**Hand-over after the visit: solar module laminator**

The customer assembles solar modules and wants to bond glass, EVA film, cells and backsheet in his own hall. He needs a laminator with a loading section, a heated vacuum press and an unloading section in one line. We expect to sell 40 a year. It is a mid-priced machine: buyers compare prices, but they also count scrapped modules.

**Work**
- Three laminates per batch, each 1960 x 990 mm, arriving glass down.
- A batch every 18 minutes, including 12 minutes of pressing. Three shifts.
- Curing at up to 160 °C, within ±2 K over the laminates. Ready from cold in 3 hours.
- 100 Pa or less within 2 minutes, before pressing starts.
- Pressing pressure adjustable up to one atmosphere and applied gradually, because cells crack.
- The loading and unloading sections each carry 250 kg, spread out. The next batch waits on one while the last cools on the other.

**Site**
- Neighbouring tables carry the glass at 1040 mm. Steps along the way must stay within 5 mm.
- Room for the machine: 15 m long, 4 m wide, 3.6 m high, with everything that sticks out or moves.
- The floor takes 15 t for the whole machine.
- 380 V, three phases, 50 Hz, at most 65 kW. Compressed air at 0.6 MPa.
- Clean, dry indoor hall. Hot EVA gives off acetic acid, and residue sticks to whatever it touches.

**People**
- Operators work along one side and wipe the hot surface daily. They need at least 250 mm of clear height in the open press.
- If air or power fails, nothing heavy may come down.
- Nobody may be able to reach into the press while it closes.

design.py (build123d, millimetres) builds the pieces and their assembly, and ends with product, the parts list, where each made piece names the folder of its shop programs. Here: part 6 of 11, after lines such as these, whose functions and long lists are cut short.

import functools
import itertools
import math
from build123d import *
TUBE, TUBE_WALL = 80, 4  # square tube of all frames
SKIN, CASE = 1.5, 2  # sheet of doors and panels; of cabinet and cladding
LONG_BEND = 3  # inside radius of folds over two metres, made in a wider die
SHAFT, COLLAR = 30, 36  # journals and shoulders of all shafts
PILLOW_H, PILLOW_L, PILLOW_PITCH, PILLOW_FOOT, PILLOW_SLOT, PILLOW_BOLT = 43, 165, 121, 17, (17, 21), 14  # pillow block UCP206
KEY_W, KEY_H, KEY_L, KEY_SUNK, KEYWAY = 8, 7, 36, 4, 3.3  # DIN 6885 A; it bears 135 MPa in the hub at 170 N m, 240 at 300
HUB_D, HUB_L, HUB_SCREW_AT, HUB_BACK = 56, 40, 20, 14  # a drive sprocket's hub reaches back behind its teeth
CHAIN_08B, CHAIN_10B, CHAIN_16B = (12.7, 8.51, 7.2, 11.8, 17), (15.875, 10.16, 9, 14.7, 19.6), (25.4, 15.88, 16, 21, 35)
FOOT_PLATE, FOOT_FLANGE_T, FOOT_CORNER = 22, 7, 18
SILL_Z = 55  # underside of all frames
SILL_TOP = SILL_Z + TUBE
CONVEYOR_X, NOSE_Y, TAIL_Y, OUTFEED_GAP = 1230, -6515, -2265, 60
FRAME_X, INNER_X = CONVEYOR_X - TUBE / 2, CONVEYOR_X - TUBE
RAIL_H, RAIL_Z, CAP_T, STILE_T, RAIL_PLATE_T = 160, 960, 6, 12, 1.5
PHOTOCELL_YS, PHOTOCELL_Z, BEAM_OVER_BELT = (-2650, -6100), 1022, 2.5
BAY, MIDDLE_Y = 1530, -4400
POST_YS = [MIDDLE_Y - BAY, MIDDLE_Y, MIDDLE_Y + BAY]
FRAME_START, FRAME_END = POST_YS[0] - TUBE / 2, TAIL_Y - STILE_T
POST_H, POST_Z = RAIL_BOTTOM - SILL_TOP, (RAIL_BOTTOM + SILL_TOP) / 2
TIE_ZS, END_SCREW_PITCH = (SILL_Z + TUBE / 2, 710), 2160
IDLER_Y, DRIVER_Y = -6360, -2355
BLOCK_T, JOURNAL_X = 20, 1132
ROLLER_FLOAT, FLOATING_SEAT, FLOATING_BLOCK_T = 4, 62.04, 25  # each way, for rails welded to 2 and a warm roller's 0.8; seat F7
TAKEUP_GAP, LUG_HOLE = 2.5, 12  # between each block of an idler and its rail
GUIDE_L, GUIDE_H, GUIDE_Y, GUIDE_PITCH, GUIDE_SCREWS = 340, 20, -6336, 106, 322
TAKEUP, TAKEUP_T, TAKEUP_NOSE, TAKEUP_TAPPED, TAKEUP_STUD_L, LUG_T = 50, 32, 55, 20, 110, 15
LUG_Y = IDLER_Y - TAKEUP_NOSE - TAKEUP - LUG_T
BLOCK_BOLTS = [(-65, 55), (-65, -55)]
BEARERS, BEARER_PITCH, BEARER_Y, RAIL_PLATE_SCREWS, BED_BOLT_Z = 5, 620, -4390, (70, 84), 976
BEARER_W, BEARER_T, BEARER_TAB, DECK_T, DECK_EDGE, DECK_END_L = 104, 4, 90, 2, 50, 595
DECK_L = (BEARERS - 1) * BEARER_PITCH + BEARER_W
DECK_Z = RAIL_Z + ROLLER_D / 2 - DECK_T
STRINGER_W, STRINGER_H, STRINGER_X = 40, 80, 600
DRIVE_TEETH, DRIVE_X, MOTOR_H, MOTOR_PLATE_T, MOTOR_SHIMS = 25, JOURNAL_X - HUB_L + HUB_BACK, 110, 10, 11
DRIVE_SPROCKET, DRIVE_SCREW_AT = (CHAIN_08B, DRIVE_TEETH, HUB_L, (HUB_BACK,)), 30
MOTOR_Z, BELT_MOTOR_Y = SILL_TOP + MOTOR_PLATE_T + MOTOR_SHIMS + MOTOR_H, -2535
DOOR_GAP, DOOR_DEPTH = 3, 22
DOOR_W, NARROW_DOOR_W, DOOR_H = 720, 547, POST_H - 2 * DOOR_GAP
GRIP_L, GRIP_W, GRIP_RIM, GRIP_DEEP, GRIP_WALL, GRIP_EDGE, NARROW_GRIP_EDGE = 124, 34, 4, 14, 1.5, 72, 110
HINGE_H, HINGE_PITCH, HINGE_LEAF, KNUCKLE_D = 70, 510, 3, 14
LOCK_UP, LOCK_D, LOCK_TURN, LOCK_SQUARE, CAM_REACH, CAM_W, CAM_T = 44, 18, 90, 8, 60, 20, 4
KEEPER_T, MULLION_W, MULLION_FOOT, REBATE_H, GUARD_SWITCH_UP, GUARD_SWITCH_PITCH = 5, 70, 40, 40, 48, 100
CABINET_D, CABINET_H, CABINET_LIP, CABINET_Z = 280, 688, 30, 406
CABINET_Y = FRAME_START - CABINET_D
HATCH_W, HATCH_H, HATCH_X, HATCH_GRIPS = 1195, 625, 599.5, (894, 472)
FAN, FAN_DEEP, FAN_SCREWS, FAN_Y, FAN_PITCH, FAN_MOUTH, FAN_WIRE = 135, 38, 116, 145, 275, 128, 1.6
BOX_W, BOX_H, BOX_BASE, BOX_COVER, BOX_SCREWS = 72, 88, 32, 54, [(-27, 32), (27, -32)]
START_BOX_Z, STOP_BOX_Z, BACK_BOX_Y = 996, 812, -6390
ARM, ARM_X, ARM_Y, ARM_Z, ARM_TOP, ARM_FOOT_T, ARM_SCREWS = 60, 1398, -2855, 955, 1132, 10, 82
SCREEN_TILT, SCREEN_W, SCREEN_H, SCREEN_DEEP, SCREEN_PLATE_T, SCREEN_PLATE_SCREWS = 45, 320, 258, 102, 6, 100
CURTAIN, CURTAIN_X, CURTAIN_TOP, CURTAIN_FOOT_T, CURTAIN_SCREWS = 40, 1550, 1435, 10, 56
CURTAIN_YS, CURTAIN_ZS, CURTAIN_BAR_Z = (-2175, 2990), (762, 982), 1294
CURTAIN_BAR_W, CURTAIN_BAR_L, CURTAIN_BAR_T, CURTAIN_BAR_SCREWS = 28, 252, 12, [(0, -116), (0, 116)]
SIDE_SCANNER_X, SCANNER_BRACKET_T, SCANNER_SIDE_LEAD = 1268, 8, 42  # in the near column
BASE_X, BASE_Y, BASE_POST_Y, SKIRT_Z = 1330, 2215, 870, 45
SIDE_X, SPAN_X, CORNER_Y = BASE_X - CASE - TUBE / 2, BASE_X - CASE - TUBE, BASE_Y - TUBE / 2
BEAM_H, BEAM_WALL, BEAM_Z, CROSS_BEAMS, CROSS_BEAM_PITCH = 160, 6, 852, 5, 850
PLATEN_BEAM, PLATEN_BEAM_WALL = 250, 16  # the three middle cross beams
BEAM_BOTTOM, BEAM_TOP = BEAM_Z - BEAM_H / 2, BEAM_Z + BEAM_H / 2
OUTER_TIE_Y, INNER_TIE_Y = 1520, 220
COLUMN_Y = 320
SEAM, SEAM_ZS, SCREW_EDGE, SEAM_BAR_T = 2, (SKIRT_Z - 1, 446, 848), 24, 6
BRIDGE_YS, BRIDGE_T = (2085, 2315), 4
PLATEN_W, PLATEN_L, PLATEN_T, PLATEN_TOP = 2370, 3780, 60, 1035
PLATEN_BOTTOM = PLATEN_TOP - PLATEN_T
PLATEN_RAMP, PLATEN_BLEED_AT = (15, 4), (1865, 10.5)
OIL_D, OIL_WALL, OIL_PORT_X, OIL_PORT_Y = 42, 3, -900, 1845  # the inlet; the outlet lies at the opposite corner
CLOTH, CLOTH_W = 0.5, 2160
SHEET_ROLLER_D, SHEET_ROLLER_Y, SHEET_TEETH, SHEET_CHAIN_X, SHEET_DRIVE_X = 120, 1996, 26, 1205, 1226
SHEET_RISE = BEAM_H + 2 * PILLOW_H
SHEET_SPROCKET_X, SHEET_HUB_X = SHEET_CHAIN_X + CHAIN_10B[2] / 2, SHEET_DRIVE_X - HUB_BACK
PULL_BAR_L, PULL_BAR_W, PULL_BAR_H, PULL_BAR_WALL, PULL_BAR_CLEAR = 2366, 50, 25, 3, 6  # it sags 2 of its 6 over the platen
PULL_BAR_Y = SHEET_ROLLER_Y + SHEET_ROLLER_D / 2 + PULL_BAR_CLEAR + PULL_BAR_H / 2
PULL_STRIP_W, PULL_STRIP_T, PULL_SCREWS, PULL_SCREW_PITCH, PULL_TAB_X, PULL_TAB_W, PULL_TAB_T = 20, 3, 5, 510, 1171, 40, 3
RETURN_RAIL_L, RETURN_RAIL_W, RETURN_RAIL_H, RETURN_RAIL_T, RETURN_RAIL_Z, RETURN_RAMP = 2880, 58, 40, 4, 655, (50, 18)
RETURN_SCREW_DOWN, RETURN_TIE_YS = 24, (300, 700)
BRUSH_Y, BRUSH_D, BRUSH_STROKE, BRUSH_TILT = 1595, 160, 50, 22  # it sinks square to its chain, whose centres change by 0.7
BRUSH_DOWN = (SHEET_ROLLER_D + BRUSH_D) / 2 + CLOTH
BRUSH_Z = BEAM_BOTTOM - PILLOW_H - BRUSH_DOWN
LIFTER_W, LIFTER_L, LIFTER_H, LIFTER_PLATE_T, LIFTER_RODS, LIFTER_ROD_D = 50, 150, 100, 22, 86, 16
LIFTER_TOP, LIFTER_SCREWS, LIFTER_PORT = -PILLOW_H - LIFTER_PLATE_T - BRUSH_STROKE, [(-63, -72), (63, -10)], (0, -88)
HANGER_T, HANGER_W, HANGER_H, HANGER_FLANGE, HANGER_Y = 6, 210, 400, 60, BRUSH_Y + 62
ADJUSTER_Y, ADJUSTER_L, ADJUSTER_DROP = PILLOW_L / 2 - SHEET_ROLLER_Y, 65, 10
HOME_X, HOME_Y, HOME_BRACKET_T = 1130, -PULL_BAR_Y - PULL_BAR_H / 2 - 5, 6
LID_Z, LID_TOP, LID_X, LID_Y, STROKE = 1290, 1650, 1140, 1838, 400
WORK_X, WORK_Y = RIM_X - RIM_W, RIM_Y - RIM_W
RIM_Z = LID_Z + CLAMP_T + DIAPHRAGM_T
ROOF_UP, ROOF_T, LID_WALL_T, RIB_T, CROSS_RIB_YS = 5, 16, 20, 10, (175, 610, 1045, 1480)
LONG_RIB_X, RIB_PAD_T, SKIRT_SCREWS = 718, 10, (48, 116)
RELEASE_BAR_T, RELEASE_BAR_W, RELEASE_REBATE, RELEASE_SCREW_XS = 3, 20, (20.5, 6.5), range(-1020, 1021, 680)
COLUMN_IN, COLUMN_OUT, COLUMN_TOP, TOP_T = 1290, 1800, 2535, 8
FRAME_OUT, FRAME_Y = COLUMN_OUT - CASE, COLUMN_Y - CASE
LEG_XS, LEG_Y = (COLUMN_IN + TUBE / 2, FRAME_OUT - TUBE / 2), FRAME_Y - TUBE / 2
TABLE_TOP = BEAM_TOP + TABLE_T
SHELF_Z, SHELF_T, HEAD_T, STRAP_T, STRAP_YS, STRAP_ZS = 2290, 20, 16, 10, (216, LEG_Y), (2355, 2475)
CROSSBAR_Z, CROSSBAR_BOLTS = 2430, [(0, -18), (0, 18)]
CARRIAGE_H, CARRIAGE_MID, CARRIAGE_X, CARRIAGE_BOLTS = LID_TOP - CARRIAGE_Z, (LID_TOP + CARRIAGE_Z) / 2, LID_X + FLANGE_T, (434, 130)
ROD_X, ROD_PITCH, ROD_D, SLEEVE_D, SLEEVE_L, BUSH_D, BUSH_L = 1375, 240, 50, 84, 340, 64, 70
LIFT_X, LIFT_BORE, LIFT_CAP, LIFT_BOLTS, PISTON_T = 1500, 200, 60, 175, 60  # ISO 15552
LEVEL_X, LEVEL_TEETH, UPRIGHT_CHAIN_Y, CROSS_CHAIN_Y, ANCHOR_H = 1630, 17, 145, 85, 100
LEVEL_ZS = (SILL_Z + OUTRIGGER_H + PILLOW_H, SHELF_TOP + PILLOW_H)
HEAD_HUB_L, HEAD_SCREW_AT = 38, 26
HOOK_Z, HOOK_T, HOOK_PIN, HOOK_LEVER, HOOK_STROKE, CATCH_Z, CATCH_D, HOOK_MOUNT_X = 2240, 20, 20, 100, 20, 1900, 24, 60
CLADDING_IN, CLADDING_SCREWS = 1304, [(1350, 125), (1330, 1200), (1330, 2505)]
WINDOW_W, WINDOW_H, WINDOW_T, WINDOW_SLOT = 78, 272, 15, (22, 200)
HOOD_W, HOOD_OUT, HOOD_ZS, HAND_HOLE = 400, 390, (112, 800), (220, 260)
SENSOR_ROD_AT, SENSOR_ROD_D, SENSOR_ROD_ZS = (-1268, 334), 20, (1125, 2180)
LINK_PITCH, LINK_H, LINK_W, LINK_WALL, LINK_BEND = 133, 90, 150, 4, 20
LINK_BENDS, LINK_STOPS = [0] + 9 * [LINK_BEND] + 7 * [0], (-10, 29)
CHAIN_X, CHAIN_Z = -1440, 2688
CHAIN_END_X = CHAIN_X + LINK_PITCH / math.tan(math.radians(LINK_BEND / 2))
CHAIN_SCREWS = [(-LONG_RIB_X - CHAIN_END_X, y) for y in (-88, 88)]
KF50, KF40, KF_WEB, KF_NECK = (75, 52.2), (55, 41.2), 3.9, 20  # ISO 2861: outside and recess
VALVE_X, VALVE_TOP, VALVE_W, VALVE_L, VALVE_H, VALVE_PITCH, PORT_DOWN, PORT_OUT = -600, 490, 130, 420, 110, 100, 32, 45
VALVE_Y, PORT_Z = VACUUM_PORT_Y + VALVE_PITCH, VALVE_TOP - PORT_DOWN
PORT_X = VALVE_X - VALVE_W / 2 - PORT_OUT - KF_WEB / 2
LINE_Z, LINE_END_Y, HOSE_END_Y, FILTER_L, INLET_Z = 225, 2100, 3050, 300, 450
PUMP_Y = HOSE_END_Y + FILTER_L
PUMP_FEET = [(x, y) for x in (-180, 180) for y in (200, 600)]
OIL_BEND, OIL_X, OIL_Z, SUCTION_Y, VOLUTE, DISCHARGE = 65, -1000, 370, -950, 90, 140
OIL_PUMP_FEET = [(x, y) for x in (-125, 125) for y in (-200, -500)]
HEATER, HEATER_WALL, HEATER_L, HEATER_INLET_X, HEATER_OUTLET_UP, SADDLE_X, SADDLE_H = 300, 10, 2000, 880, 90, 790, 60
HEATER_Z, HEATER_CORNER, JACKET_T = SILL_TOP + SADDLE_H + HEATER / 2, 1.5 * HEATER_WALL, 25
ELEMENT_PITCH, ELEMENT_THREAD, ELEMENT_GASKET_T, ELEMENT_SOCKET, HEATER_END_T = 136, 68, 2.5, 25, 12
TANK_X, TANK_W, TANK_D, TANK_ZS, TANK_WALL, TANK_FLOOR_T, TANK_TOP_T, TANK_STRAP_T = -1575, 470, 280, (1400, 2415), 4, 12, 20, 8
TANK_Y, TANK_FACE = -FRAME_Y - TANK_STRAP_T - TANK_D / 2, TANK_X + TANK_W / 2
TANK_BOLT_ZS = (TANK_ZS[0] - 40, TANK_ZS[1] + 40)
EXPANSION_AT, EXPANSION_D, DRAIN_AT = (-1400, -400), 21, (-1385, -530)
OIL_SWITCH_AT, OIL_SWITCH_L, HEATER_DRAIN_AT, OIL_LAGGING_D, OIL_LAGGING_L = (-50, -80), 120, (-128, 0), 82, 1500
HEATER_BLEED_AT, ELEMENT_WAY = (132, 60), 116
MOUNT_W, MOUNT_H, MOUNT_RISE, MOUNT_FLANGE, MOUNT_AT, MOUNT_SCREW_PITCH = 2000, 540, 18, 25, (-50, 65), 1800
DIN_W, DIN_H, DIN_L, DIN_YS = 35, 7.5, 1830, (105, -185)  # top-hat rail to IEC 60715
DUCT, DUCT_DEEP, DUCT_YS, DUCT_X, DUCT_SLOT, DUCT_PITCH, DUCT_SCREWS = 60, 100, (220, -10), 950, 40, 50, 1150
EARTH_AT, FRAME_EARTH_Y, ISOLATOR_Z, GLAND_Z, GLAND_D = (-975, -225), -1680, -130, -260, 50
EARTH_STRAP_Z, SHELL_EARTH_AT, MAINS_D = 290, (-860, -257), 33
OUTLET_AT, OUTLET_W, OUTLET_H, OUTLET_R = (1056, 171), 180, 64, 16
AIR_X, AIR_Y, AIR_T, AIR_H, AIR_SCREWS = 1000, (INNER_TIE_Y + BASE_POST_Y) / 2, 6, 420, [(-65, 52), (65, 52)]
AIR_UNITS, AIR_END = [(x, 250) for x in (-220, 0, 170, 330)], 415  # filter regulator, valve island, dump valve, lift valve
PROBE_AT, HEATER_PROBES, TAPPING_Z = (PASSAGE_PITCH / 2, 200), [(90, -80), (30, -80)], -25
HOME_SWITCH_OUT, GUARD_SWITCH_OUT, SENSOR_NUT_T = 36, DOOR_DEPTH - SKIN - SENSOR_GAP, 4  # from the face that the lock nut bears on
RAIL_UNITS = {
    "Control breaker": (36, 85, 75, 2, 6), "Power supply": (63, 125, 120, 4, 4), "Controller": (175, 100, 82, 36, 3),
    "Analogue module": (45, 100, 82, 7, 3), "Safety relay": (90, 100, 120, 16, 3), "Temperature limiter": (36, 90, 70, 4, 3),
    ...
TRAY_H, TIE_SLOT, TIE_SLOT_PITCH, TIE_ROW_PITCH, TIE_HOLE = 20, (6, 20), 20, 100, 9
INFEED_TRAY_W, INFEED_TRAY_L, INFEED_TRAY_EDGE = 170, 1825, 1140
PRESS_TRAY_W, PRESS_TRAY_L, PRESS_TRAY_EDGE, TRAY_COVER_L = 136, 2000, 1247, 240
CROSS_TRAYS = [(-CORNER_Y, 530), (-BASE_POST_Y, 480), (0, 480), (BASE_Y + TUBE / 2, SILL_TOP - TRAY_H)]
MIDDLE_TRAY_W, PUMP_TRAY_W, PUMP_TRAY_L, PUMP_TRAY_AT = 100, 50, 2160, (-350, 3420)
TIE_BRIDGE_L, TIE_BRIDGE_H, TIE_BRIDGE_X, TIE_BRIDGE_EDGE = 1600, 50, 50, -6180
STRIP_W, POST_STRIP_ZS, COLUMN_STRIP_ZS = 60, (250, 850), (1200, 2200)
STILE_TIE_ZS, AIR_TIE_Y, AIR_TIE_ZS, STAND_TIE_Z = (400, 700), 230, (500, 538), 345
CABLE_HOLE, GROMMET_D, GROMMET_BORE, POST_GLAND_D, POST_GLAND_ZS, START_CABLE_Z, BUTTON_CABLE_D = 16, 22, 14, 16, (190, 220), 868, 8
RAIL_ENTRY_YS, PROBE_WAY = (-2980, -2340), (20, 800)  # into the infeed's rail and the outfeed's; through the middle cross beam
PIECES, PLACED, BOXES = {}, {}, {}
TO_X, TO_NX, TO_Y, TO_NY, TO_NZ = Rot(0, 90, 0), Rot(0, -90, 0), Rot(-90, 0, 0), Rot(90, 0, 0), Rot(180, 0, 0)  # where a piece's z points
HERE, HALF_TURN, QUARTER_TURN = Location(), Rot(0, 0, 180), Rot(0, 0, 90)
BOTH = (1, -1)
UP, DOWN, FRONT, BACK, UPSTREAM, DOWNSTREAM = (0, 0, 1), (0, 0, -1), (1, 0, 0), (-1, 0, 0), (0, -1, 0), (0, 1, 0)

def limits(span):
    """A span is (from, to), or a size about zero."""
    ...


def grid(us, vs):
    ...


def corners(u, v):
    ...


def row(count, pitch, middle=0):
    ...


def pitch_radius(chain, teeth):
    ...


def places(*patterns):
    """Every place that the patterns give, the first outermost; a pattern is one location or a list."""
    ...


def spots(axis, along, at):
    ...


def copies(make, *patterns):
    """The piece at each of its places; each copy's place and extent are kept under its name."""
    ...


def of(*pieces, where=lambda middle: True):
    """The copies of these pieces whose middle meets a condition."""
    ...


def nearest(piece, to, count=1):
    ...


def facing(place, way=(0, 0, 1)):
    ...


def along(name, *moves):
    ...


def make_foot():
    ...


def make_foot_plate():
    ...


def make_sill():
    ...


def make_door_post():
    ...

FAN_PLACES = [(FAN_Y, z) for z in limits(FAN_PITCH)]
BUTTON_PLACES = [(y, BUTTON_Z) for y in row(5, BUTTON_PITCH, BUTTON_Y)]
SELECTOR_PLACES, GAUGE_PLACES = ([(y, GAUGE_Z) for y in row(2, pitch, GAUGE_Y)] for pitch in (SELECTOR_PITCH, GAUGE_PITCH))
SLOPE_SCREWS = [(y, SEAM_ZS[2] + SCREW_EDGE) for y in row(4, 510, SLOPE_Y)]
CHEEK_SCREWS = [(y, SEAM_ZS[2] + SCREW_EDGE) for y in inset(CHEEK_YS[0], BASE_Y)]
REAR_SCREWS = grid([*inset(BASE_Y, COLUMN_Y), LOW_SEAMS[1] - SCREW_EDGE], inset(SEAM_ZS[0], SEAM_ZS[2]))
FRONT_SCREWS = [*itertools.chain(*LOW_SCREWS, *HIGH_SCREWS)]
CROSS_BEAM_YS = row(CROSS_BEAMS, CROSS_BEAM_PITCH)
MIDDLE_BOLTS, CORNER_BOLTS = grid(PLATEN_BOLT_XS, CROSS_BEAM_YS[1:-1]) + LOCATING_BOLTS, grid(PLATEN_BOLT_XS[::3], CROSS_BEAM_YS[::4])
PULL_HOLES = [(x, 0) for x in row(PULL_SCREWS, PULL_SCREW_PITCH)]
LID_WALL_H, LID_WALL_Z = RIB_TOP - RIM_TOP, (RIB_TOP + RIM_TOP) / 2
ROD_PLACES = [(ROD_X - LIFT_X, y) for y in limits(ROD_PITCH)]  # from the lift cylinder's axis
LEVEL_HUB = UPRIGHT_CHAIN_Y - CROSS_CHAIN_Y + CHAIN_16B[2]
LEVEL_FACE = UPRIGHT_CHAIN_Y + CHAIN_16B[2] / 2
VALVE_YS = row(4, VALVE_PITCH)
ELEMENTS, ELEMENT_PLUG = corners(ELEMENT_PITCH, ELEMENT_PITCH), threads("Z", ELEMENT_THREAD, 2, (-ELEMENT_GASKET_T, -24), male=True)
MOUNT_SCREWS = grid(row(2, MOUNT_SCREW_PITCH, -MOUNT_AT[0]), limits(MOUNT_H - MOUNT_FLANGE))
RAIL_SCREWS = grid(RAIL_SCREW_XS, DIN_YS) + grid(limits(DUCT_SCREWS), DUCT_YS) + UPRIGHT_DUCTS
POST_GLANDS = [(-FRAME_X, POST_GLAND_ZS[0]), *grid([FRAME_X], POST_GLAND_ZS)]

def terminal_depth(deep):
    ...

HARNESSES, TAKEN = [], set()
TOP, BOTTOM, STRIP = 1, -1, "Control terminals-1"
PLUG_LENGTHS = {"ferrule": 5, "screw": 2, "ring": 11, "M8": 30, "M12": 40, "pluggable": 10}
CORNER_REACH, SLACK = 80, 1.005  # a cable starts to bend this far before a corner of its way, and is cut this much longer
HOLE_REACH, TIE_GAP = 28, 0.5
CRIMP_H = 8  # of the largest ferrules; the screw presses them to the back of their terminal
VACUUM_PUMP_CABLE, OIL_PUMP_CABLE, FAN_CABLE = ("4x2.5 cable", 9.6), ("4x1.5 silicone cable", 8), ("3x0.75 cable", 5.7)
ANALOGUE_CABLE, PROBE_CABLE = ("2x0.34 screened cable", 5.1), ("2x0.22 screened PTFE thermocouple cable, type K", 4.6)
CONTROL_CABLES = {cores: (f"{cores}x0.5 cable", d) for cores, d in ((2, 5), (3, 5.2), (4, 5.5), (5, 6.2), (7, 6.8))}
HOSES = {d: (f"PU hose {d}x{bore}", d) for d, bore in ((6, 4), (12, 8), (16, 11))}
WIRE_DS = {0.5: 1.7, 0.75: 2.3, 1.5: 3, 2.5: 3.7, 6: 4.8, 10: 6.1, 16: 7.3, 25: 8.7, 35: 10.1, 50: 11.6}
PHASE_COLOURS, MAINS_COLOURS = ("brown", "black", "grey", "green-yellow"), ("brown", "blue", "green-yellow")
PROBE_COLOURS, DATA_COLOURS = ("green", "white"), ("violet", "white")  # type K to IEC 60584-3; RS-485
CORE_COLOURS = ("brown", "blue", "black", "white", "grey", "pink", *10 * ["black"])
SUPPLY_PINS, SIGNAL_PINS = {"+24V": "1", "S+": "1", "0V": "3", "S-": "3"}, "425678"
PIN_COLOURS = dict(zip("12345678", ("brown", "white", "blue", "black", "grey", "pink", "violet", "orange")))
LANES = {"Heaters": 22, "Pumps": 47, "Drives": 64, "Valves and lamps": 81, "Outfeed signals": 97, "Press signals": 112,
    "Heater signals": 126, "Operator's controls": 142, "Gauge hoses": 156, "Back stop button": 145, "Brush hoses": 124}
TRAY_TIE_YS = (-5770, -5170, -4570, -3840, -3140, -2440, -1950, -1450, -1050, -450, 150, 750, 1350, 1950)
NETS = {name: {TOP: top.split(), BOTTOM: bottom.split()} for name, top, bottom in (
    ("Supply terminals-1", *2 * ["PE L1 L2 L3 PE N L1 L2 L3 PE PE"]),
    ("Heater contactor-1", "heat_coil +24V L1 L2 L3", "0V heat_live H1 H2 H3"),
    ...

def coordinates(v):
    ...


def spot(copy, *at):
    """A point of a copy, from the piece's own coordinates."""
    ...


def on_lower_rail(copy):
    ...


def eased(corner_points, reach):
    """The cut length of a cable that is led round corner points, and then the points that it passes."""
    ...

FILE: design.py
class Harness:
    """A tree of runs between ends and holds, and the wires, cables and hoses that lie in it."""

    def __init__(self, name, after="Hose cuff-1"):
        self.name, self.after = name, after
        self.ends, self.holds, self.at, self.normals = {}, {}, {}, {}
        self.runs, self.wires, self.cables, self.strands = [], [], [], []
        HARNESSES.append(self)

    def end(self, on, by, at, out, label="", pins=(), **more):
        """An end on a copy, given in the piece's own coordinates."""
        name, out = f"{on} {label}".strip(), facing(PLACED[on], out)
        more |= {"pins": {str(k): coordinates(spot(on, pin)) for k, pin in enumerate(pins, 1)}} if pins else {}
        more |= {"row": facing(PLACED[on], FRONT)} if "pitch" in more else {}
        more |= {"fitted_in_place": True} if by.startswith(("M8", "M12", "pluggable")) else {}  # plugs with screw terminals
        self.ends[name] = {"on": on, "by": by, "at": coordinates(spot(on, at)), "out": out, **more}
        self.at[name] = spot(on, at) + Vector(out) * PLUG_LENGTHS.get(by.split()[0], 0)
        return name

    def bare_end(self, by, at, way, **more):
        """Where a jacket is stripped, or a cable goes on outside the machine."""
        self.ends[by], self.at[by] = {"by": by, "at": coordinates(at), "along" if by == "strip" else "out": list(way), **more}, Vector(at)
        return by

    def terminal(self, copy, side, net, ducted=False):
        """The end and pin of a net on a rail unit: a free terminal, if it has several. A wide unit has an end at each slot of a duct."""
        w, h, deep, poles, bore = RAIL_UNITS[copy.rpartition("-")[0]]
        pole = min((k for k, on_it in enumerate(NETS[copy][side]) if on_it == net), key=lambda k: (copy, side, k) in TAKEN)
        TAKEN.add((copy, side, pole))
        at = spot(copy, row(poles, w / poles)[pole], side * h / 2, terminal_depth(deep) - max(0, bore - CRIMP_H) / 2)
        slot = f" {round((at.X - MOUNT_AT[0]) / DUCT_PITCH)}" if ducted and poles > 20 else ""
        name = f"{copy} {'top' if side == TOP else 'bottom'}{slot}"
        end = self.ends.setdefault(name, {"on": copy, "by": "ferrule", "out": [0, 0, side], "pins": {}})
        end["pins"][str(pole + 1)] = coordinates(at)
        end["at"] = coordinates((Vector(min(end["pins"].values())) + Vector(max(end["pins"].values()))) / 2)
        self.at[name] = Vector(end["at"]) + Vector(end["out"]) * PLUG_LENGTHS["ferrule"]
        return name, str(pole + 1)

    def hold(self, at, along, **more):
        """A loose fork, or with "by" a grip."""
        name = f"{'tie' if 'tie' in more else 'grip' if 'by' in more else 'fork'} {len(self.holds) + 1}"
        self.holds[name], self.at[name] = {"along": list(along), **more}, Vector(at)
        return name

    def tie(self, on, at, normal, along, **more):
        """A tie that holds the bundle against a point of a copy's face."""
        name = self.hold(at, along, tie=on, **more)
        self.normals[name] = Vector(normal)
        return name

    def slot_tie(self, piece, *near):
        """A tie through the nearest row of slots of a tray, bridge or strip."""
        (on,) = nearest(piece, Vector(near))
        x, y, _ = (PLACED[on].inverse() * Pos(near)).position
        return self.tie(on, spot(on, x, (y // TIE_ROW_PITCH + 0.5) * TIE_ROW_PITCH, CASE), facing(PLACED[on]),
            facing(PLACED[on], DOWNSTREAM))

    def run(self, *via, duct=None, reach=CORNER_REACH, **more):
        """Leads the bundle by ends, holds and corner points, and gives the last."""
        stations = [k for k, c in enumerate(via) if isinstance(c, str)]
        for a, b in zip(stations, stations[1:]):
            self.runs.append((via[a], [Vector(c) for c in via[a + 1:b]], via[b], reach, more | ({"in": duct} if duct else {})))
        return via[-1]

    def wire(self, net, a, b, mm2, colour, amps):
        """A single wire between two (end, pin)."""
        colour, amps = {"PE": ("green-yellow", 0), "N": ("blue", 1)}.get(net, (colour, amps))
        self.wires.append([net, ".".join(a), ".".join(b), f"{mm2} mm2 {colour}", amps])
        self.strands.append((a[0], b[0], WIRE_DS[mm2]))

    def cable(self, kind, a, b, cores):
        self.cables.append({"kind": kind[0], "d": kind[1], "from": a, "to": b, **({"cores": cores} if cores else {})})
        self.strands.append((a, b, kind[1]))

    def hoses(self, d, a, first, b, name):
        """The two hoses of a cylinder, from a valve's outlets."""
        for k, port in enumerate("AB"):
            self.cable(HOSES[d], a, b, [[f"{name} {port}", str(first + k), str(k + 1), "blue"]])
        return b

    def feed(self, to, nets, amps=0.02, kind=None, source=STRIP):
        """A cable from the next free terminals of a rail unit to an end, which it gives."""
        nets = nets.split()
        if on_lower_rail(source):
            for side in (TOP, BOTTOM) if "terminals" in source else (BOTTOM,):
                NETS[source][side] += nets
        roots, poles = zip(*(self.terminal(source, BOTTOM, net) for net in nets))
        if self.ends[to]["by"].startswith(("M8", "M12")):
            signal_pins = iter(SIGNAL_PINS)
            pins = [SUPPLY_PINS.get(net) or next(signal_pins) for net in nets]
            colours = map(PIN_COLOURS.get, pins)
        else:
            pins = map(str, itertools.count(1))
            colours = {PROBE_CABLE: PROBE_COLOURS, FAN_CABLE: MAINS_COLOURS}.get(kind, PHASE_COLOURS if "PE" in nets else CORE_COLOURS)
        self.cable(kind or CONTROL_CABLES[len(nets)], roots[0], to,
            [[*core, 0 if core[0] == "PE" else amps] for core in zip(nets, poles, pins, colours)])
        return to

    def way(self, a, b, came=None):
        """The ends and holds from a to b."""
        onward = (q if p == a else p for p, _, q, *_ in self.runs if a in (p, q) and came not in (p, q))
        return [a] if a == b else next(([a, *rest] for c in onward if (rest := self.way(c, b, a))), [])

    def entry(self):
        at, ways, runs = dict(self.at), [(self.way(a, b), d) for a, b, d in self.strands], []
        for name, normal in self.normals.items():
            ds = [d for way, d in ways if name in way]
            at[name] += normal * ((sum(ds) if len(ds) < 3 else 1.2 * math.hypot(*ds)) / 2 + TIE_GAP)
        for a, points, b, reach, more in self.runs:
            if more.keys() & {"in", "dressed"}:
                runs.append({"via": [a, *map(coordinates, points), b], **more})
            else:
                tied = sum(a in way and b in way for way, _ in ways) > 3
                runs.append({"via": [a, *eased([at[a], *points, at[b]], reach), b], **({"cover": "ties"} if tied else {}), **more})
        return {"name": self.name, "after": self.after, "ends": self.ends, "runs": runs, "wires": self.wires, "cables": self.cables,
            "holds": {name: {"at": coordinates(at[name]), **hold} for name, hold in self.holds.items()}}


def free_nets(copy, side):
    return [net for k, net in enumerate(NETS[copy][side]) if (copy, side, k) not in TAKEN]


def panel_harness(name, depth, upright, *circuits, units=NETS, stiff=False, **cover):
    """Chains each net of the circuits (nets, mm2, colour, amps) from unit to unit, at one depth in the ducts and by one upright duct."""
    h, plate = Harness(name, of(*RAIL_UNITS)[-1]), PLACED["Mounting plate-1"] * Pos(0, 0, MOUNT_RISE)
    for nets, *size in circuits:
        for net in nets.split():
            pins = [h.terminal(copy, side, net, ducted=True) for copy in units for side in (TOP, BOTTOM)
                if net in free_nets(copy, side) and (side == TOP or not on_lower_rail(copy))]
            for a, b in zip(pins, pins[1:]):
                h.wire(net, a, b, *size)

    def on_plate(*at):
        return (plate * Pos(at)).position

    slots = {}
    for end, entry in h.ends.items():
        x, y, z = (plate.inverse() * Pos(*entry["at"])).position
        slots.setdefault((DUCT_PITCH * round(x / DUCT_PITCH), min(DUCT_YS, key=lambda v: abs(v - y))), []).append((end, entry["out"][2], z))
    order = sorted(slots, key=lambda slot: abs(slot[0] - upright * DUCT_X) * (1 if slot[1] == DUCT_YS[0] else -1))
    trunk = []
    for k, (x, y) in enumerate(order):
        duct, (end, _, z), *others = f"Wiring duct-{DUCT_YS.index(y) + 1}", *slots[x, y]
        if len(order) == 1:
            h.run(end, *(on_plate(x, y - side * DUCT / 2, z) for _, side, z in slots[x, y]), others[0][0], dressed=True, **cover)
            break
        if k and y != order[k - 1][1]:
            trunk += [on_plate(upright * DUCT_X, v, depth) for v in DUCT_YS[::-1]]
        if others or 0 < k < len(order) - 1:
            station = [h.hold(on_plate(x, y, depth), FRONT)]
            for end, side, z in slots[x, y]:
                h.run(*station, on_plate(x, y - side * DUCT / 3, z), end, dressed=True, **cover)
        else:
            station = [on_plate(x, y, z), end]
        if k:
            h.run(*trunk, *station, duct=None if stiff else duct, dressed=True, **cover)  # short, thick wires bear on no duct
        trunk = station[::-1]


def along_trays(h, start, until):
    """Ties a harness into its lane of the trays, from a tie as far as a place along the machine; gives the last tie."""
    for y in (*(y for y in TRAY_TIE_YS if h.at[start].Y + 50 < y < until - 50), until):
        tie, came = lane_tie(h, y), h.at[start]
        if came.Y < TAIL_Y < y:
            start = h.run(start, (came.X, TAIL_Y + 45, SILL_TOP + TRAY_H), (h.at[tie].X, -PRESS_TRAY_L - 60, SILL_TOP + TRAY_H), tie)
        else:
            start = h.run(start, tie)
    return start


def lane_tie(h, y):
    if y < TAIL_Y:
        return h.slot_tie("Infeed cable tray", INFEED_TRAY_EDGE - LANES[h.name], y, SILL_TOP)
    return h.slot_tie("Press cable tray", PRESS_TRAY_EDGE - min(LANES[h.name], PRESS_TRAY_W - 12), y, SILL_TOP)


def from_cabinet(h, until):
    """Leads a harness from its terminals over the tie bridge, out by the grommet and along the trays."""
    x, y, z, last = INFEED_TRAY_EDGE - LANES[h.name], TIE_BRIDGE_EDGE + LANES[h.name], PLACED["Tie bridge-1"].position.Z + 15, None
    for root in sorted((name for name, end in h.ends.items() if end.get("on") in NETS), key=lambda name: h.at[name].X):
        at = h.at[root]
        if not last or h.at[last].X < min(at.X + 120, TIE_BRIDGE_X + TIE_BRIDGE_L / 2 - TIE_ROW_PITCH):
            tie = h.slot_tie("Tie bridge", min(at.X + 170, TIE_BRIDGE_X + TIE_BRIDGE_L / 2 - 1), y, z)
            last = h.run(last, tie) if last else tie
        h.run(root, (at.X, at.Y, z + 10), (h.at[last].X - 45, y, z), last)
    for u in row(3, 450, TIE_BRIDGE_X + 300):
        if u > h.at[last].X + 50:
            last = h.run(last, h.slot_tie("Tie bridge", u, y, z))
    first = h.run(last, (x, y, OUTLET_AT[1]), (x, POST_YS[0], OUTLET_AT[1]), lane_tie(h, TRAY_TIE_YS[0]))
    return along_trays(h, first, until)


def cross_tie(h, x, y, z):
    return h.slot_tie("Middle cable tray" if abs(y) < MIDDLE_TRAY_W else "Cross cable tray", x, y, z)


def cross_ties(h, start, *xs):
    """Goes on along a cross tray."""
    _, y, z = h.at[start]
    return h.run(start, *(cross_tie(h, x, y, z) for x in xs))


def into_cross_tray(h, start, k, lane, *xs):
    """From a tie over the edge of a cross tray into a lane of it, and along it."""
    (x, came, low), (y, z) = h.at[start], CROSS_TRAYS[k]
    if z < SILL_TOP:
        way = [(x, y + lane, low + 15)]
    elif low < SILL_TOP + TRAY_H:
        way = [(x, y - TUBE, low + 10), (x, y - TUBE, z + 55), (x - 110, y + lane, z + 40)]
    else:
        at = h.at[start] + h.normals[start] * 18
        way = [(at.X, at.Y if h.holds[start]["along"][2] else y + TUBE, z + 60), (x - 90, y + lane, z + 45)]
    return cross_ties(h, h.run(start, *way, cross_tie(h, x - 240, y + lane, z)), *xs)


def over_edge(h, tie, side):
    """The points by which a branch leaves a cross tray, upstream (-1) or downstream (1)."""
    x, y, z = h.at[tie]
    return (x - 70, y, z + 22), (x - 140, PLACED[h.holds[tie]["tie"]].position.Y + side * 65, z + 55)


def up_stile(h, start, *way):
    """From a tie by corner points to the nearest stile, and up its inner edge; gives both ties."""
    (on,) = nearest("Stile", Vector(way[-1]))
    x, y, _ = PLACED[on].position
    ties = [h.tie(on, (math.copysign(INNER_X, x), y, z), (-math.copysign(1, x), 0, 0), UP) for z in STILE_TIE_ZS]
    h.run(start, *way, (math.copysign(INNER_X - 14, x), y, STILE_TIE_ZS[0] - 150), *ties)
    return ties


def column_foot(h, s, normal, *way):
    """To a tie on a tie rod of the near (1) or far (-1) lift cylinder; gives it and the points up through the table."""
    rod = Vector(s * (LIFT_X - LIFT_BOLTS / 2), LIFT_BOLTS / 2, 700)
    tie = h.tie(nearest("Lift cylinder", rod)[0], rod + Vector(normal) * 8, normal, UP)
    h.run(*way, rod + Vector(normal) * 22 - Vector(0, 0, 110), tie)
    return tie, rod + Vector(normal) * 22 + Vector(0, 0, 70), (-s * CHAIN_X, LEG_Y, BEAM_TOP - 70), (-s * CHAIN_X, LEG_Y, TABLE_TOP + 90)


def up_column(h, s, lane, *way):
    """Up a column's tie strip."""
    x, (low, high) = s * (COLUMN_IN + TUBE + lane), COLUMN_STRIP_ZS
    return h.run(*way, (x, LEG_Y + 12, low - 40), *(h.slot_tie("Column tie strip", x, LEG_Y, z) for z in range(low + 50, high, 300)))


if __name__ == "__main__":
    # Conveyors
    infeed, outfeed = HERE, Pos(0, OUTFEED_GAP, 0) * HALF_TURN
    conveyors = [infeed, outfeed]
    sides = [Pos(s * FRAME_X, 0, 0) for s in BOTH]
    flanks = [HERE, Rot(0, 180, 0)]
    idler, driver = Pos(0, IDLER_Y, RAIL_Z), Pos(0, DRIVER_Y, RAIL_Z)
    bearers = [Pos(0, y, 0) for y in row(BEARERS, BEARER_PITCH, BEARER_Y)]
    belt_middle = Pos(0, (IDLER_Y + DRIVER_Y) / 2, 0)
    skids = Pos(0, POST_YS[0], 0)
    belt_motor = Pos(HUB_BACK - DRIVE_X, BELT_MOTOR_Y, MOTOR_Z)
    belt_chain_slope = math.degrees(math.atan2(RAIL_Z - MOTOR_Z, DRIVER_Y - BELT_MOTOR_Y))
    post_ys = [*POST_YS, *(OUTFEED_GAP - y for y in POST_YS)]
    feet = places(sides, [Pos(0, y, 0) for y in post_ys])
    gearmotors = places(conveyors, belt_motor)
    drive_sprockets = places(conveyors, [belt_motor, driver * Pos(HUB_BACK - DRIVE_X, 0, 0)], TO_NX)

    roller_bearings = places(conveyors, [*places(idler, flanks, Pos(-TAKEUP_GAP, 0, 0)), driver * Pos(-ROLLER_FLOAT, 0, 0), driver * flanks[1]],
        Pos(JOURNAL_X, 0, 0) * TO_X)


    def outside_rails(holes, side):
        """On the outer walls of both conveyors' rails, toward the operator (1) or away (-1)."""
        return places(spots("X", side * CONVEYOR_X, [*holes, *((OUTFEED_GAP - y, z) for y, z in holes)]), Rot(0, 90 * side, 0))


    def inside_rails(holes):
        """Inside all four rails, on their inner walls."""
        return places(outside_rails(holes, 1) + outside_rails(holes, -1), Pos(0, 0, TUBE_WALL - TUBE))

    photocells, reflectors = ([base * Pos(0, y, PHOTOCELL_Z) * turn * Pos(INNER_X, 0, 0) * TO_NX
        for base, y in zip(conveyors, PHOTOCELL_YS)] for turn in (HERE, HALF_TURN))

    # Doors: five on each conveyor, counted from its nose
    doors = []
    for base, turn in zip(conveyors, BOTH):
        for post, hand in ((0, 1), (1, -1), (1, 1), (2, -1), (2, 1)):
            edge = (base * Pos(0, POST_YS[post] + hand * TUBE / 2, 0)).position.Y
            doors.append(Pos(CONVEYOR_X, edge, POST_Z) * (HERE if hand * turn > 0 else TO_NZ))
    wide_doors, narrow_doors = doors[:4] + doors[5:9], [doors[4], doors[9]]
    control_door = Pos(doors[3].position)
    hinges = places(doors, [Pos(0, 0, z) for z in limits(HINGE_PITCH)])
    face_x = Plane.YZ.location  # a piece's z toward the operator, its y up
    cabinet = Pos(0, CABINET_Y, CABINET_Z)
    cabinet_front = cabinet * Rot(0, 0, -90)
    hatches = [cabinet_front * Pos(0, s * HATCH_X, (HATCH_H - CABINET_H) / 2 + CABINET_LIP) for s in BOTH]  # on the lower rebate
    fans = places(cabinet, spots("X", CONVEYOR_X, FAN_PLACES), face_x)
    rebates = places(cabinet, flanks, Pos(0, DOOR_DEPTH + KEEPER_T, CABINET_LIP - KEEPER_T - CABINET_H / 2) * HALF_TURN)
    door_mullions, switch_mullions = ([Pos(CONVEYOR_X - DOOR_DEPTH, (base * Pos(0, y, 0)).position.Y, SILL_TOP)
        for base in conveyors for y in ys] for ys in (row(2, BAY, MIDDLE_Y), [FRAME_END - MULLION_W / 2]))
    door_grips = [*places(wide_doors, Pos(0, DOOR_GAP + DOOR_W - GRIP_EDGE, 0)),
        *places(narrow_doors, Pos(0, DOOR_GAP + NARROW_DOOR_W - NARROW_GRIP_EDGE, 0))]
    grips, locks = [Pos(at.position) for at in door_grips], places(Pos(0, 0, LOCK_UP), door_grips)
    for hatch, (u, v) in grid(hatches, corners(*HATCH_GRIPS)):  # locks at the outer ends, cams toward the nearer rebate
        grips.append(hatch * Pos(0, u, v) * (TO_Y if u > 0 else TO_NY))
        locks.append(hatch * Pos(0, u + math.copysign(LOCK_UP, u), v) * (TO_NY if v > 0 else TO_Y))
    start_box = Pos(FRAME_X, NOSE_Y, START_BOX_Z) * TO_NY
    stop_boxes = [Pos(FRAME_X, FRAME_START, STOP_BOX_Z) * TO_NY, outfeed * Pos(-FRAME_X, NOSE_Y, START_BOX_Z) * TO_NY,
        Pos(-CONVEYOR_X, BACK_BOX_Y, START_BOX_Z) * HALF_TURN * face_x]
    button_boxes = [start_box, *stop_boxes]
    box_face = Pos(0, 0, BOX_BASE + BOX_COVER)
    buttons, selectors, gauges = (places(control_door, spots("X", 0, at), face_x) for at in (BUTTON_PLACES, SELECTOR_PLACES, GAUGE_PLACES))
    back_panels = [Pos(-CONVEYOR_X, POST_YS[0], POST_Z), Pos(-CONVEYOR_X, OUTFEED_GAP - POST_YS[0], POST_Z) * TO_NZ]
    screen_back = Pos(ARM_X, ARM_Y, ARM_TOP) * Rot(0, -SCREEN_TILT, 0) * Pos(SCREEN_PLATE_T, 0, 0)  # its x is the way the screen looks
    screen_face = screen_back * Pos(SCREEN_DEEP, 0, 0)

    # Press base, platen and transport
    halves, ends = [HERE, HALF_TURN], [HERE, TO_NZ]
    base_sides = places(halves, Pos(SIDE_X, 0, 0))
    feet += places(base_sides, [Pos(0, s * y, 0) for y in (CORNER_Y, BASE_POST_Y) for s in BOTH])
    cross_beams = [Pos(0, y, 0) for y in CROSS_BEAM_YS]
    base_posts = places(base_sides, [Pos(0, y, SILL_TOP) for y in row(3, BASE_POST_Y)])

    return_rails = places(halves, Pos(SPAN_X, 0, RETURN_RAIL_Z))
    scanners = places(base_posts[3::2], Pos(TUBE / 2, 0, SEAM_ZS[1] - SILL_TOP) * face_x)
    side_scanner = Pos(SIDE_SCANNER_X, 0, SHELF_Z - SCANNER_BRACKET_T) * QUARTER_TURN * TO_NZ
    scanners.append(side_scanner)
    low_row, high_row, rear_row = (places(Pos(BASE_X, 0, (SEAM_ZS[a] + SEAM_ZS[b]) / 2), ends) for a, b in ((0, 1), (1, 2), (0, 2)))
    cover_screws = [at for half, screws in zip(halves, (FRONT_SCREWS, REAR_SCREWS))
                    for at in places(half, spots("X", BASE_X, [(s * y, z) for y, z in screws + SLOPE_SCREWS + CHEEK_SCREWS for s in BOTH]),
                        TO_X)]
    sheet_rollers = [Pos(0, y, BEAM_Z + z) * TO_X for y in (SHEET_ROLLER_Y, -SHEET_ROLLER_Y)
        for z in limits(SHEET_RISE)]  # the first is driven
    sheet_sprockets = places(sheet_rollers, ends, Pos(0, 0, -SHEET_SPROCKET_X))
    brush = Pos(0, BRUSH_Y, BRUSH_Z) * TO_X
    brush_bearings = [Pos(s * SIDE_X, BRUSH_Y, BRUSH_Z) * Rot(BRUSH_TILT, 0, 0) for s in BOTH]
    brush_cylinders = places(brush_bearings, Pos(0, 0, LIFTER_TOP))
    sheet_motor = Pos(-SHEET_HUB_X, SHEET_ROLLER_Y, MOTOR_Z)
    gearmotors += [sheet_motor]
    press_sprockets = [sheet_motor * TO_NX, *places([sheet_rollers[0] * TO_NZ, sheet_rollers[0], brush], Pos(0, 0, SHEET_HUB_X))]
    drive_sprockets += press_sprockets
    keyed_hubs = places(sheet_sprockets[:2], Pos(0, 0, HUB_SCREW_AT))
    plain_hubs = places(sheet_sprockets[2:], Pos(0, 0, HUB_SCREW_AT))
    beam_ends = places(base_sides, [Pos(0, s * SHEET_ROLLER_Y, BEAM_Z) for s in BOTH])
    pillows = [*places(beam_ends, ends, Pos(0, 0, SHEET_RISE / 2)), *brush_bearings]
    pillow_holes = [Pos(0, y, 0) for y in limits(PILLOW_PITCH)]
    adjusters = [Pos(s * SIDE_X, ADJUSTER_Y, BEAM_BOTTOM - ADJUSTER_DROP) * TO_Y for s in BOTH]
    home_switch = Pos(HOME_X, HOME_Y, BEAM_Z) * TO_Y
    pull_bars = places(Pos(0, 0, BEAM_Z), ends, Pos(0, PULL_BAR_Y, 0) * TO_Y)
    pull_strips = places(pull_bars, Pos(0, -PULL_BAR_W / 2 - CLOTH, 0) * TO_NY)
    curtain_feet = [Pos(x, y, z) for x, y, z in zip((BASE_X, CONVEYOR_X), CURTAIN_YS, CURTAIN_ZS)]
    receivers = [Pos(CURTAIN_X, y, CURTAIN_BAR_Z) * half * Pos(0, CURTAIN / 2, 0) * TO_Y for y, half in zip(CURTAIN_YS, halves)]
    senders = places(Pos(CURTAIN_X, 0, CURTAIN_BAR_Z), halves[::-1], Pos(0, COLUMN_Y, 0) * TO_Y)

    # Lid and columns
    lid_ends = places(halves, Pos(0, LID_Y - CASE, LID_WALL_Z))
    rib_ends = places(lid_ends, [Pos(s * LONG_RIB_X, 0, 0) for s in BOTH])
    release_bars = places(halves, Pos(0, WORK_Y + RELEASE_BAR_W / 2, LID_Z + RELEASE_REBATE[1] - CLOTH) * TO_NZ)
    lifts = places(halves, Pos(LIFT_X, 0, 0))
    leg_rows = [Pos(0, s * LEG_Y, 0) for s in BOTH]
    shoes = places(halves, leg_rows, [Pos(x, 0, TABLE_TOP) * half * QUARTER_TURN for x, half in zip(LEG_XS, halves)])
    rods = places(lifts, spots("Z", 0, ROD_PLACES))
    sleeve_ends = places(rods, Pos(0, 0, CARRIAGE_MID), ends, Pos(0, 0, SLEEVE_L / 2))
    carriages = places(halves, Pos(CARRIAGE_X, 0, CARRIAGE_MID))
    level_shafts = [Pos(s * LEVEL_X, 0, z) * TO_Y for z in LEVEL_ZS for s in BOTH]  # near foot, far foot, near head, far head
    level_sprockets = places(level_shafts, ends, Pos(0, 0, -LEVEL_FACE))
    keyed_hubs += places(level_sprockets[:4], Pos(0, 0, LEVEL_HUB / 2))
    plain_hubs += places(level_sprockets[4:], Pos(0, 0, HEAD_SCREW_AT))
    pillows += [Pos(at.position) * side * QUARTER_TURN for at in level_shafts for side in leg_rows]
    hook_cylinders = places(lifts, Pos(HOOK_MOUNT_X, 0, HOOK_Z - HOOK_LEVER))
    sensor_rod = Pos(*SENSOR_ROD_AT, 0)
    stack = Pos(0, 0, CROSSBAR_Z + TUBE / 2)
    links = list(itertools.accumulate(LINK_BENDS[1:], lambda at, bend: at * Pos(0, 0, LINK_PITCH) * Rot(0, -bend, 0),
        initial=Pos(CHAIN_X, -LEG_Y, CHAIN_Z) * HALF_TURN))

    # Vacuum and oil
    valve_block = Pos(VALVE_X, VALVE_Y, VALVE_TOP)
    valves = places(valve_block, [Pos(0, y, 0) for y in VALVE_YS])
    sump = valve_block * Pos(0, 0, -VALVE_H) * TO_NZ
    lower_joint, upper_joint = (Pos(PORT_X, y, PORT_Z) * TO_NX for y in row(2, 2 * VALVE_PITCH, VALVE_Y))
    line_joints = [Pos(VALVE_X, y, z) * TO_NY * QUARTER_TURN for y, z in ((LINE_END_Y, LINE_Z), (HOSE_END_Y, INLET_Z))]
    off_joint = Pos(0, 0, KF_WEB / 2)
    vacuum_pump = Pos(VALVE_X, PUMP_Y, SILL_TOP)
    heater = Pos(0, -OIL_PORT_Y, HEATER_Z)
    heater_end = heater * Pos(-HEATER_L / 2, 0, 0) * TO_NX
    drains = [Pos(*DRAIN_AT, TANK_ZS[0] - TANK_FLOOR_T) * TO_NZ, heater_end * Pos(*HEATER_DRAIN_AT, HEATER_END_T)]
    bleeds = [Pos(0, 0, PLATEN_TOP - PLATEN_T / 2) * Pos(PLATEN_W / 2, *PLATEN_BLEED_AT) * TO_X,
        heater_end * Pos(*HEATER_BLEED_AT, HEATER_END_T)]
    elements = places(heater, spots("X", HEATER_L / 2 + HEATER_END_T + ELEMENT_SOCKET, ELEMENTS), TO_X)
    oil_pump = Pos(OIL_X, SUCTION_Y, OIL_Z)
    oil_joints = [oil_pump * TO_Y, oil_pump * Pos(DISCHARGE, -VOLUTE, 0) * TO_X]
    tank = Pos(TANK_X, TANK_Y, TANK_ZS[0])

    # Electrics, air units and sensors
    cabinet_back = Pos(0, FRAME_START - CASE, CABINET_Z) * TO_NY
    mount_feet = cabinet_back * Pos(*MOUNT_AT, 0)
    mount = mount_feet * Pos(0, 0, MOUNT_RISE)
    earth_studs = [mount * Pos(*EARTH_AT, 0), Pos(SIDE_X, FRAME_EARTH_Y, SILL_TOP), cabinet_back * Pos(*SHELL_EARTH_AT, 0)]
    earth_screws = [at for base, s in zip(conveyors, BOTH) for at in (Pos(SPAN_X, -s * CORNER_Y, EARTH_STRAP_Z) * HALF_TURN * face_x,
        base * Pos(s * FRAME_X, TAIL_Y, EARTH_STRAP_Z) * QUARTER_TURN * face_x)]  # on a corner post and the stile beside it
    isolator, inlet = (cabinet * Pos(-CONVEYOR_X, FAN_Y, z) * HALF_TURN * face_x for z in (ISOLATOR_Z, GLAND_Z))
    cross_trays = places(spots("X", 0, CROSS_TRAYS), QUARTER_TURN)
    air_panel = Pos(AIR_X, AIR_Y, SILL_TOP) * face_x
    air_units = places(air_panel, spots("Z", AIR_T, AIR_UNITS))
    block_ends = places(valve_block * Pos(0, 0, TAPPING_Z), ends, Pos(0, VALVE_L / 2, 0) * TO_Y)


    def on_rail(k, *xs):
        return [mount * Pos(x, DIN_YS[k], 0) for x in xs]

    # Single patterns
    conveyor_tie_at = places(conveyors, spots("X", 0, [*grid([*POST_YS[1:], FRAME_END - TUBE / 2], TIE_ZS[:1]), (MIDDLE_Y, TIE_ZS[1])]))
    deck_end_pan_at = places(conveyors, [Pos(0, y, DECK_Z + DECK_T) * TO_NX for y in row(2, DECK_L + DECK_END_L, BEARER_Y)])
    bed_stringer_at = [Pos(s * STRINGER_X, BEARER_Y, DECK_Z - DECK_EDGE - STRINGER_H / 2) for s in BOTH]
    takeups = places(conveyors, [Pos(s * (INNER_X - TAKEUP_GAP - TAKEUP_T / 2), LUG_Y, RAIL_Z) * TO_NY for s in BOTH])
    takeup_guide_at = places(conveyors, [Pos(0, GUIDE_Y, z) for z in row(2, GUIDE_PITCH, RAIL_Z)], flanks, Pos(INNER_X, 0, 0) * TO_NX)
    block_bolt_at = places(conveyors, driver,
        [flank * at for flank, t in zip(flanks, (FLOATING_BLOCK_T, BLOCK_T)) for at in spots("X", INNER_X - t, BLOCK_BOLTS)], TO_NX)
    block_bolt_at += [at * hole * Rot(0, 90 * s, 0) for at, s in zip(brush_cylinders, BOTH)
        for hole in spots("X", s * (LIFTER_W / 2 + HANGER_T), LIFTER_SCREWS)]

    key_screws = places(keyed_hubs + places(drive_sprockets, Pos(0, 0, DRIVE_SCREW_AT)), Pos(KEY_H - KEY_SUNK, 0, 0))
    hub_screw_at = places(key_screws + plain_hubs, Pos(SHAFT / 2 + 10, 0, 0) * TO_X)
    shaft_key_at = places(keyed_hubs + places(drive_sprockets, Pos(0, 0, HUB_L / 2)), Pos(SHAFT / 2 - KEY_SUNK, 0, 0))
    belt_drive_chain_at = places(conveyors, Pos(-DRIVE_X - CHAIN_08B[2] / 2, (DRIVER_Y + BELT_MOTOR_Y) / 2, (RAIL_Z + MOTOR_Z) / 2)
        * Rot(belt_chain_slope, 0, 0) * Plane.YZ.location)
    screen_housing_screw_at = places(screen_back, [Pos(SKIN, y, 0) * TO_X for y in limits(SCREEN_PLATE_SCREWS)])
    base_tie_at = spots("X", 0, [*((s * y, TIE_ZS[0]) for y in (CORNER_Y, OUTER_TIE_Y, BASE_POST_Y, INNER_TIE_Y) for s in BOTH),
        *((s * CORNER_Y, PLATEN_TOP - BRIDGE_T - TUBE / 2) for s in BOTH)])
    pull_bar_screw_at = [*places(pull_strips, spots("Z", PULL_STRIP_T, PULL_HOLES)),
        *places(pull_bars, [Pos(s * PULL_TAB_X, 0, PULL_BAR_WALL + PULL_TAB_T - PULL_BAR_H / 2) for s in BOTH])]
    return_rail_screw_at = places(return_rails, [Pos(-RETURN_RAIL_T, s * BASE_POST_Y, -RETURN_SCREW_DOWN) * TO_NX for s in BOTH])
    platen_bolt_at = spots("Z", PLATEN_BOTTOM, MIDDLE_BOLTS) + spots("Z", PLATEN_BOTTOM + PLATEN_BEAM_WALL - BEAM_WALL, CORNER_BOLTS)
    sender_screw_at = [at * Pos(*hole, t) for at, t in zip(senders, (WINDOW_T, CURTAIN_BAR_T)) for hole in CURTAIN_BAR_SCREWS]
    sheet_drive_chain_at = Pos(-SHEET_DRIVE_X - CHAIN_08B[2] / 2, SHEET_ROLLER_Y, (BEAM_BOTTOM - PILLOW_H + MOTOR_Z) / 2) * TO_X
    brush_chain_at = (Pos(SHEET_DRIVE_X + CHAIN_08B[2] / 2, (SHEET_ROLLER_Y + BRUSH_Y) / 2, BRUSH_Z + BRUSH_DOWN / 2)
        * Rot(math.degrees(math.atan2(BRUSH_DOWN, SHEET_ROLLER_Y - BRUSH_Y)), 0, 0) * Plane.YZ.location)
    curtain_foot_screw_at = places(curtain_feet, [Pos(CURTAIN_FOOT_T, y, 0) * TO_X for y in limits(CURTAIN_SCREWS)])
    head_strap_at = places(HALF_TURN, [Pos(COLUMN_IN - STRAP_T, s * sum(STRAP_YS) / 2, sum(STRAP_ZS) / 2) * face_x for s in BOTH])
    strap_bolt_at = places(HALF_TURN, spots("X", COLUMN_IN - STRAP_T, grid([s * y for y in STRAP_YS for s in BOTH], STRAP_ZS)), TO_NX)
    chain_anchor_at = places([Pos(s * LEVEL_X - pitch_radius(CHAIN_16B, LEVEL_TEETH), 0, CARRIAGE_MID) for s in BOTH], ends,
        Pos(0, UPRIGHT_CHAIN_Y, 0))
    upright_chain_at = places(spots("Z", sum(LEVEL_ZS) / 2, grid((LEVEL_X, -LEVEL_X), limits(2 * UPRIGHT_CHAIN_Y))), TO_Y * QUARTER_TURN)
    cladding_screw_at = [*places(halves, spots("Y", -COLUMN_Y, CLADDING_SCREWS), TO_NY),
        *places(spots("Y", COLUMN_Y, CLADDING_SCREWS), TO_Y), *places(HALF_TURN, spots("Y", COLUMN_Y, CLADDING_SCREWS[:1]), TO_Y)]
    service_hood_at = (Pos(FRAME_OUT - LONG_BEND - HOOD_W / 2, COLUMN_Y, HOOD_ZS[1])
        * Rot(math.degrees(math.atan2(HOOD_OUT, HOOD_ZS[1] - HOOD_ZS[0])), 0, 0) * Pos(0, 3 * CASE, 0))
    chain_end_screw_at = [*(Pos(CHAIN_X + s * (LINK_H / 2 + 12), -LEG_Y, COLUMN_TOP + 6) for s in BOTH),
        *(Pos(-LONG_RIB_X, y - LEG_Y, LID_TOP + 6) for _, y in CHAIN_SCREWS)]
    pump_bolt_at = [*places(vacuum_pump, spots("Z", 16, PUMP_FEET)),
        *places(oil_pump, spots("Z", SILL_TOP + MOTOR_PLATE_T + 16 - OIL_Z, OIL_PUMP_FEET))]
    tank_strap_at = [Pos(-sum(LEG_XS) / 2, -FRAME_Y, z) * TO_NY * turn * Pos(0, -30, 0) for z, turn in zip(TANK_BOLT_ZS, halves[::-1])]
    mounting_screw_at = [*places(mount_feet, spots("Z", CASE, MOUNT_SCREWS)), *places(mount, spots("Z", 1, RAIL_SCREWS))]
    infeed_cable_tray_at = spots("Z", SILL_TOP, grid([INFEED_TRAY_EDGE - INFEED_TRAY_W / 2],
        row(2, INFEED_TRAY_L, POST_YS[0] + INFEED_TRAY_L)))
    tie_bridge_at = Pos(TIE_BRIDGE_X, TIE_BRIDGE_EDGE + INFEED_TRAY_W / 2, CABINET_Z - CABINET_H / 2 + TIE_BRIDGE_H) * QUARTER_TURN
    column_tie_strip_at = [Pos(s * (COLUMN_IN + TUBE + STRIP_W / 2), LEG_Y, sum(COLUMN_STRIP_ZS) / 2) * TO_Y for s in BOTH]
    post_gland_at = places([*spots("Y", FRAME_START - CASE, POST_GLANDS), Pos(FRAME_X, FRAME_START, START_CABLE_Z)], TO_NY)
    rail_entries = [(FRAME_X, RAIL_ENTRY_YS[0]), *((s * FRAME_X, OUTFEED_GAP - RAIL_ENTRY_YS[1]) for s in BOTH)]
    lid_port_at = Pos(CHAIN_END_X + 15, -LEG_Y, RIM_Z + ROOF_UP + 4)
    guard_switch_at = [*places(switch_mullions, Pos(GUARD_SWITCH_OUT, 0, GUARD_SWITCH_UP) * TO_X),
        *places(rebates[1], [Pos(x, KEEPER_T + GUARD_SWITCH_OUT, (REBATE_H + KEEPER_T) / 2) * TO_Y for x in limits(GUARD_SWITCH_PITCH)])]
    thermocouple_at = [Pos(*PROBE_AT, PLATEN_BOTTOM) * TO_NZ, *places(heater_end, spots("Z", HEATER_END_T, HEATER_PROBES))]

    assembly = Compound(children=[
        *copies(make_foot, feet),  # Foot

        *copies(make_foot_plate, feet, Pos(0, 0, SILL_Z - FOOT_PLATE)),  # Foot plate
        *copies(make_sill, conveyors, sides, Pos(0, FRAME_START, TIE_ZS[0])),  # Sill
        *copies(make_door_post, [Pos(FRAME_X, y, POST_Z) for y in post_ys[1:]]),  # Door post
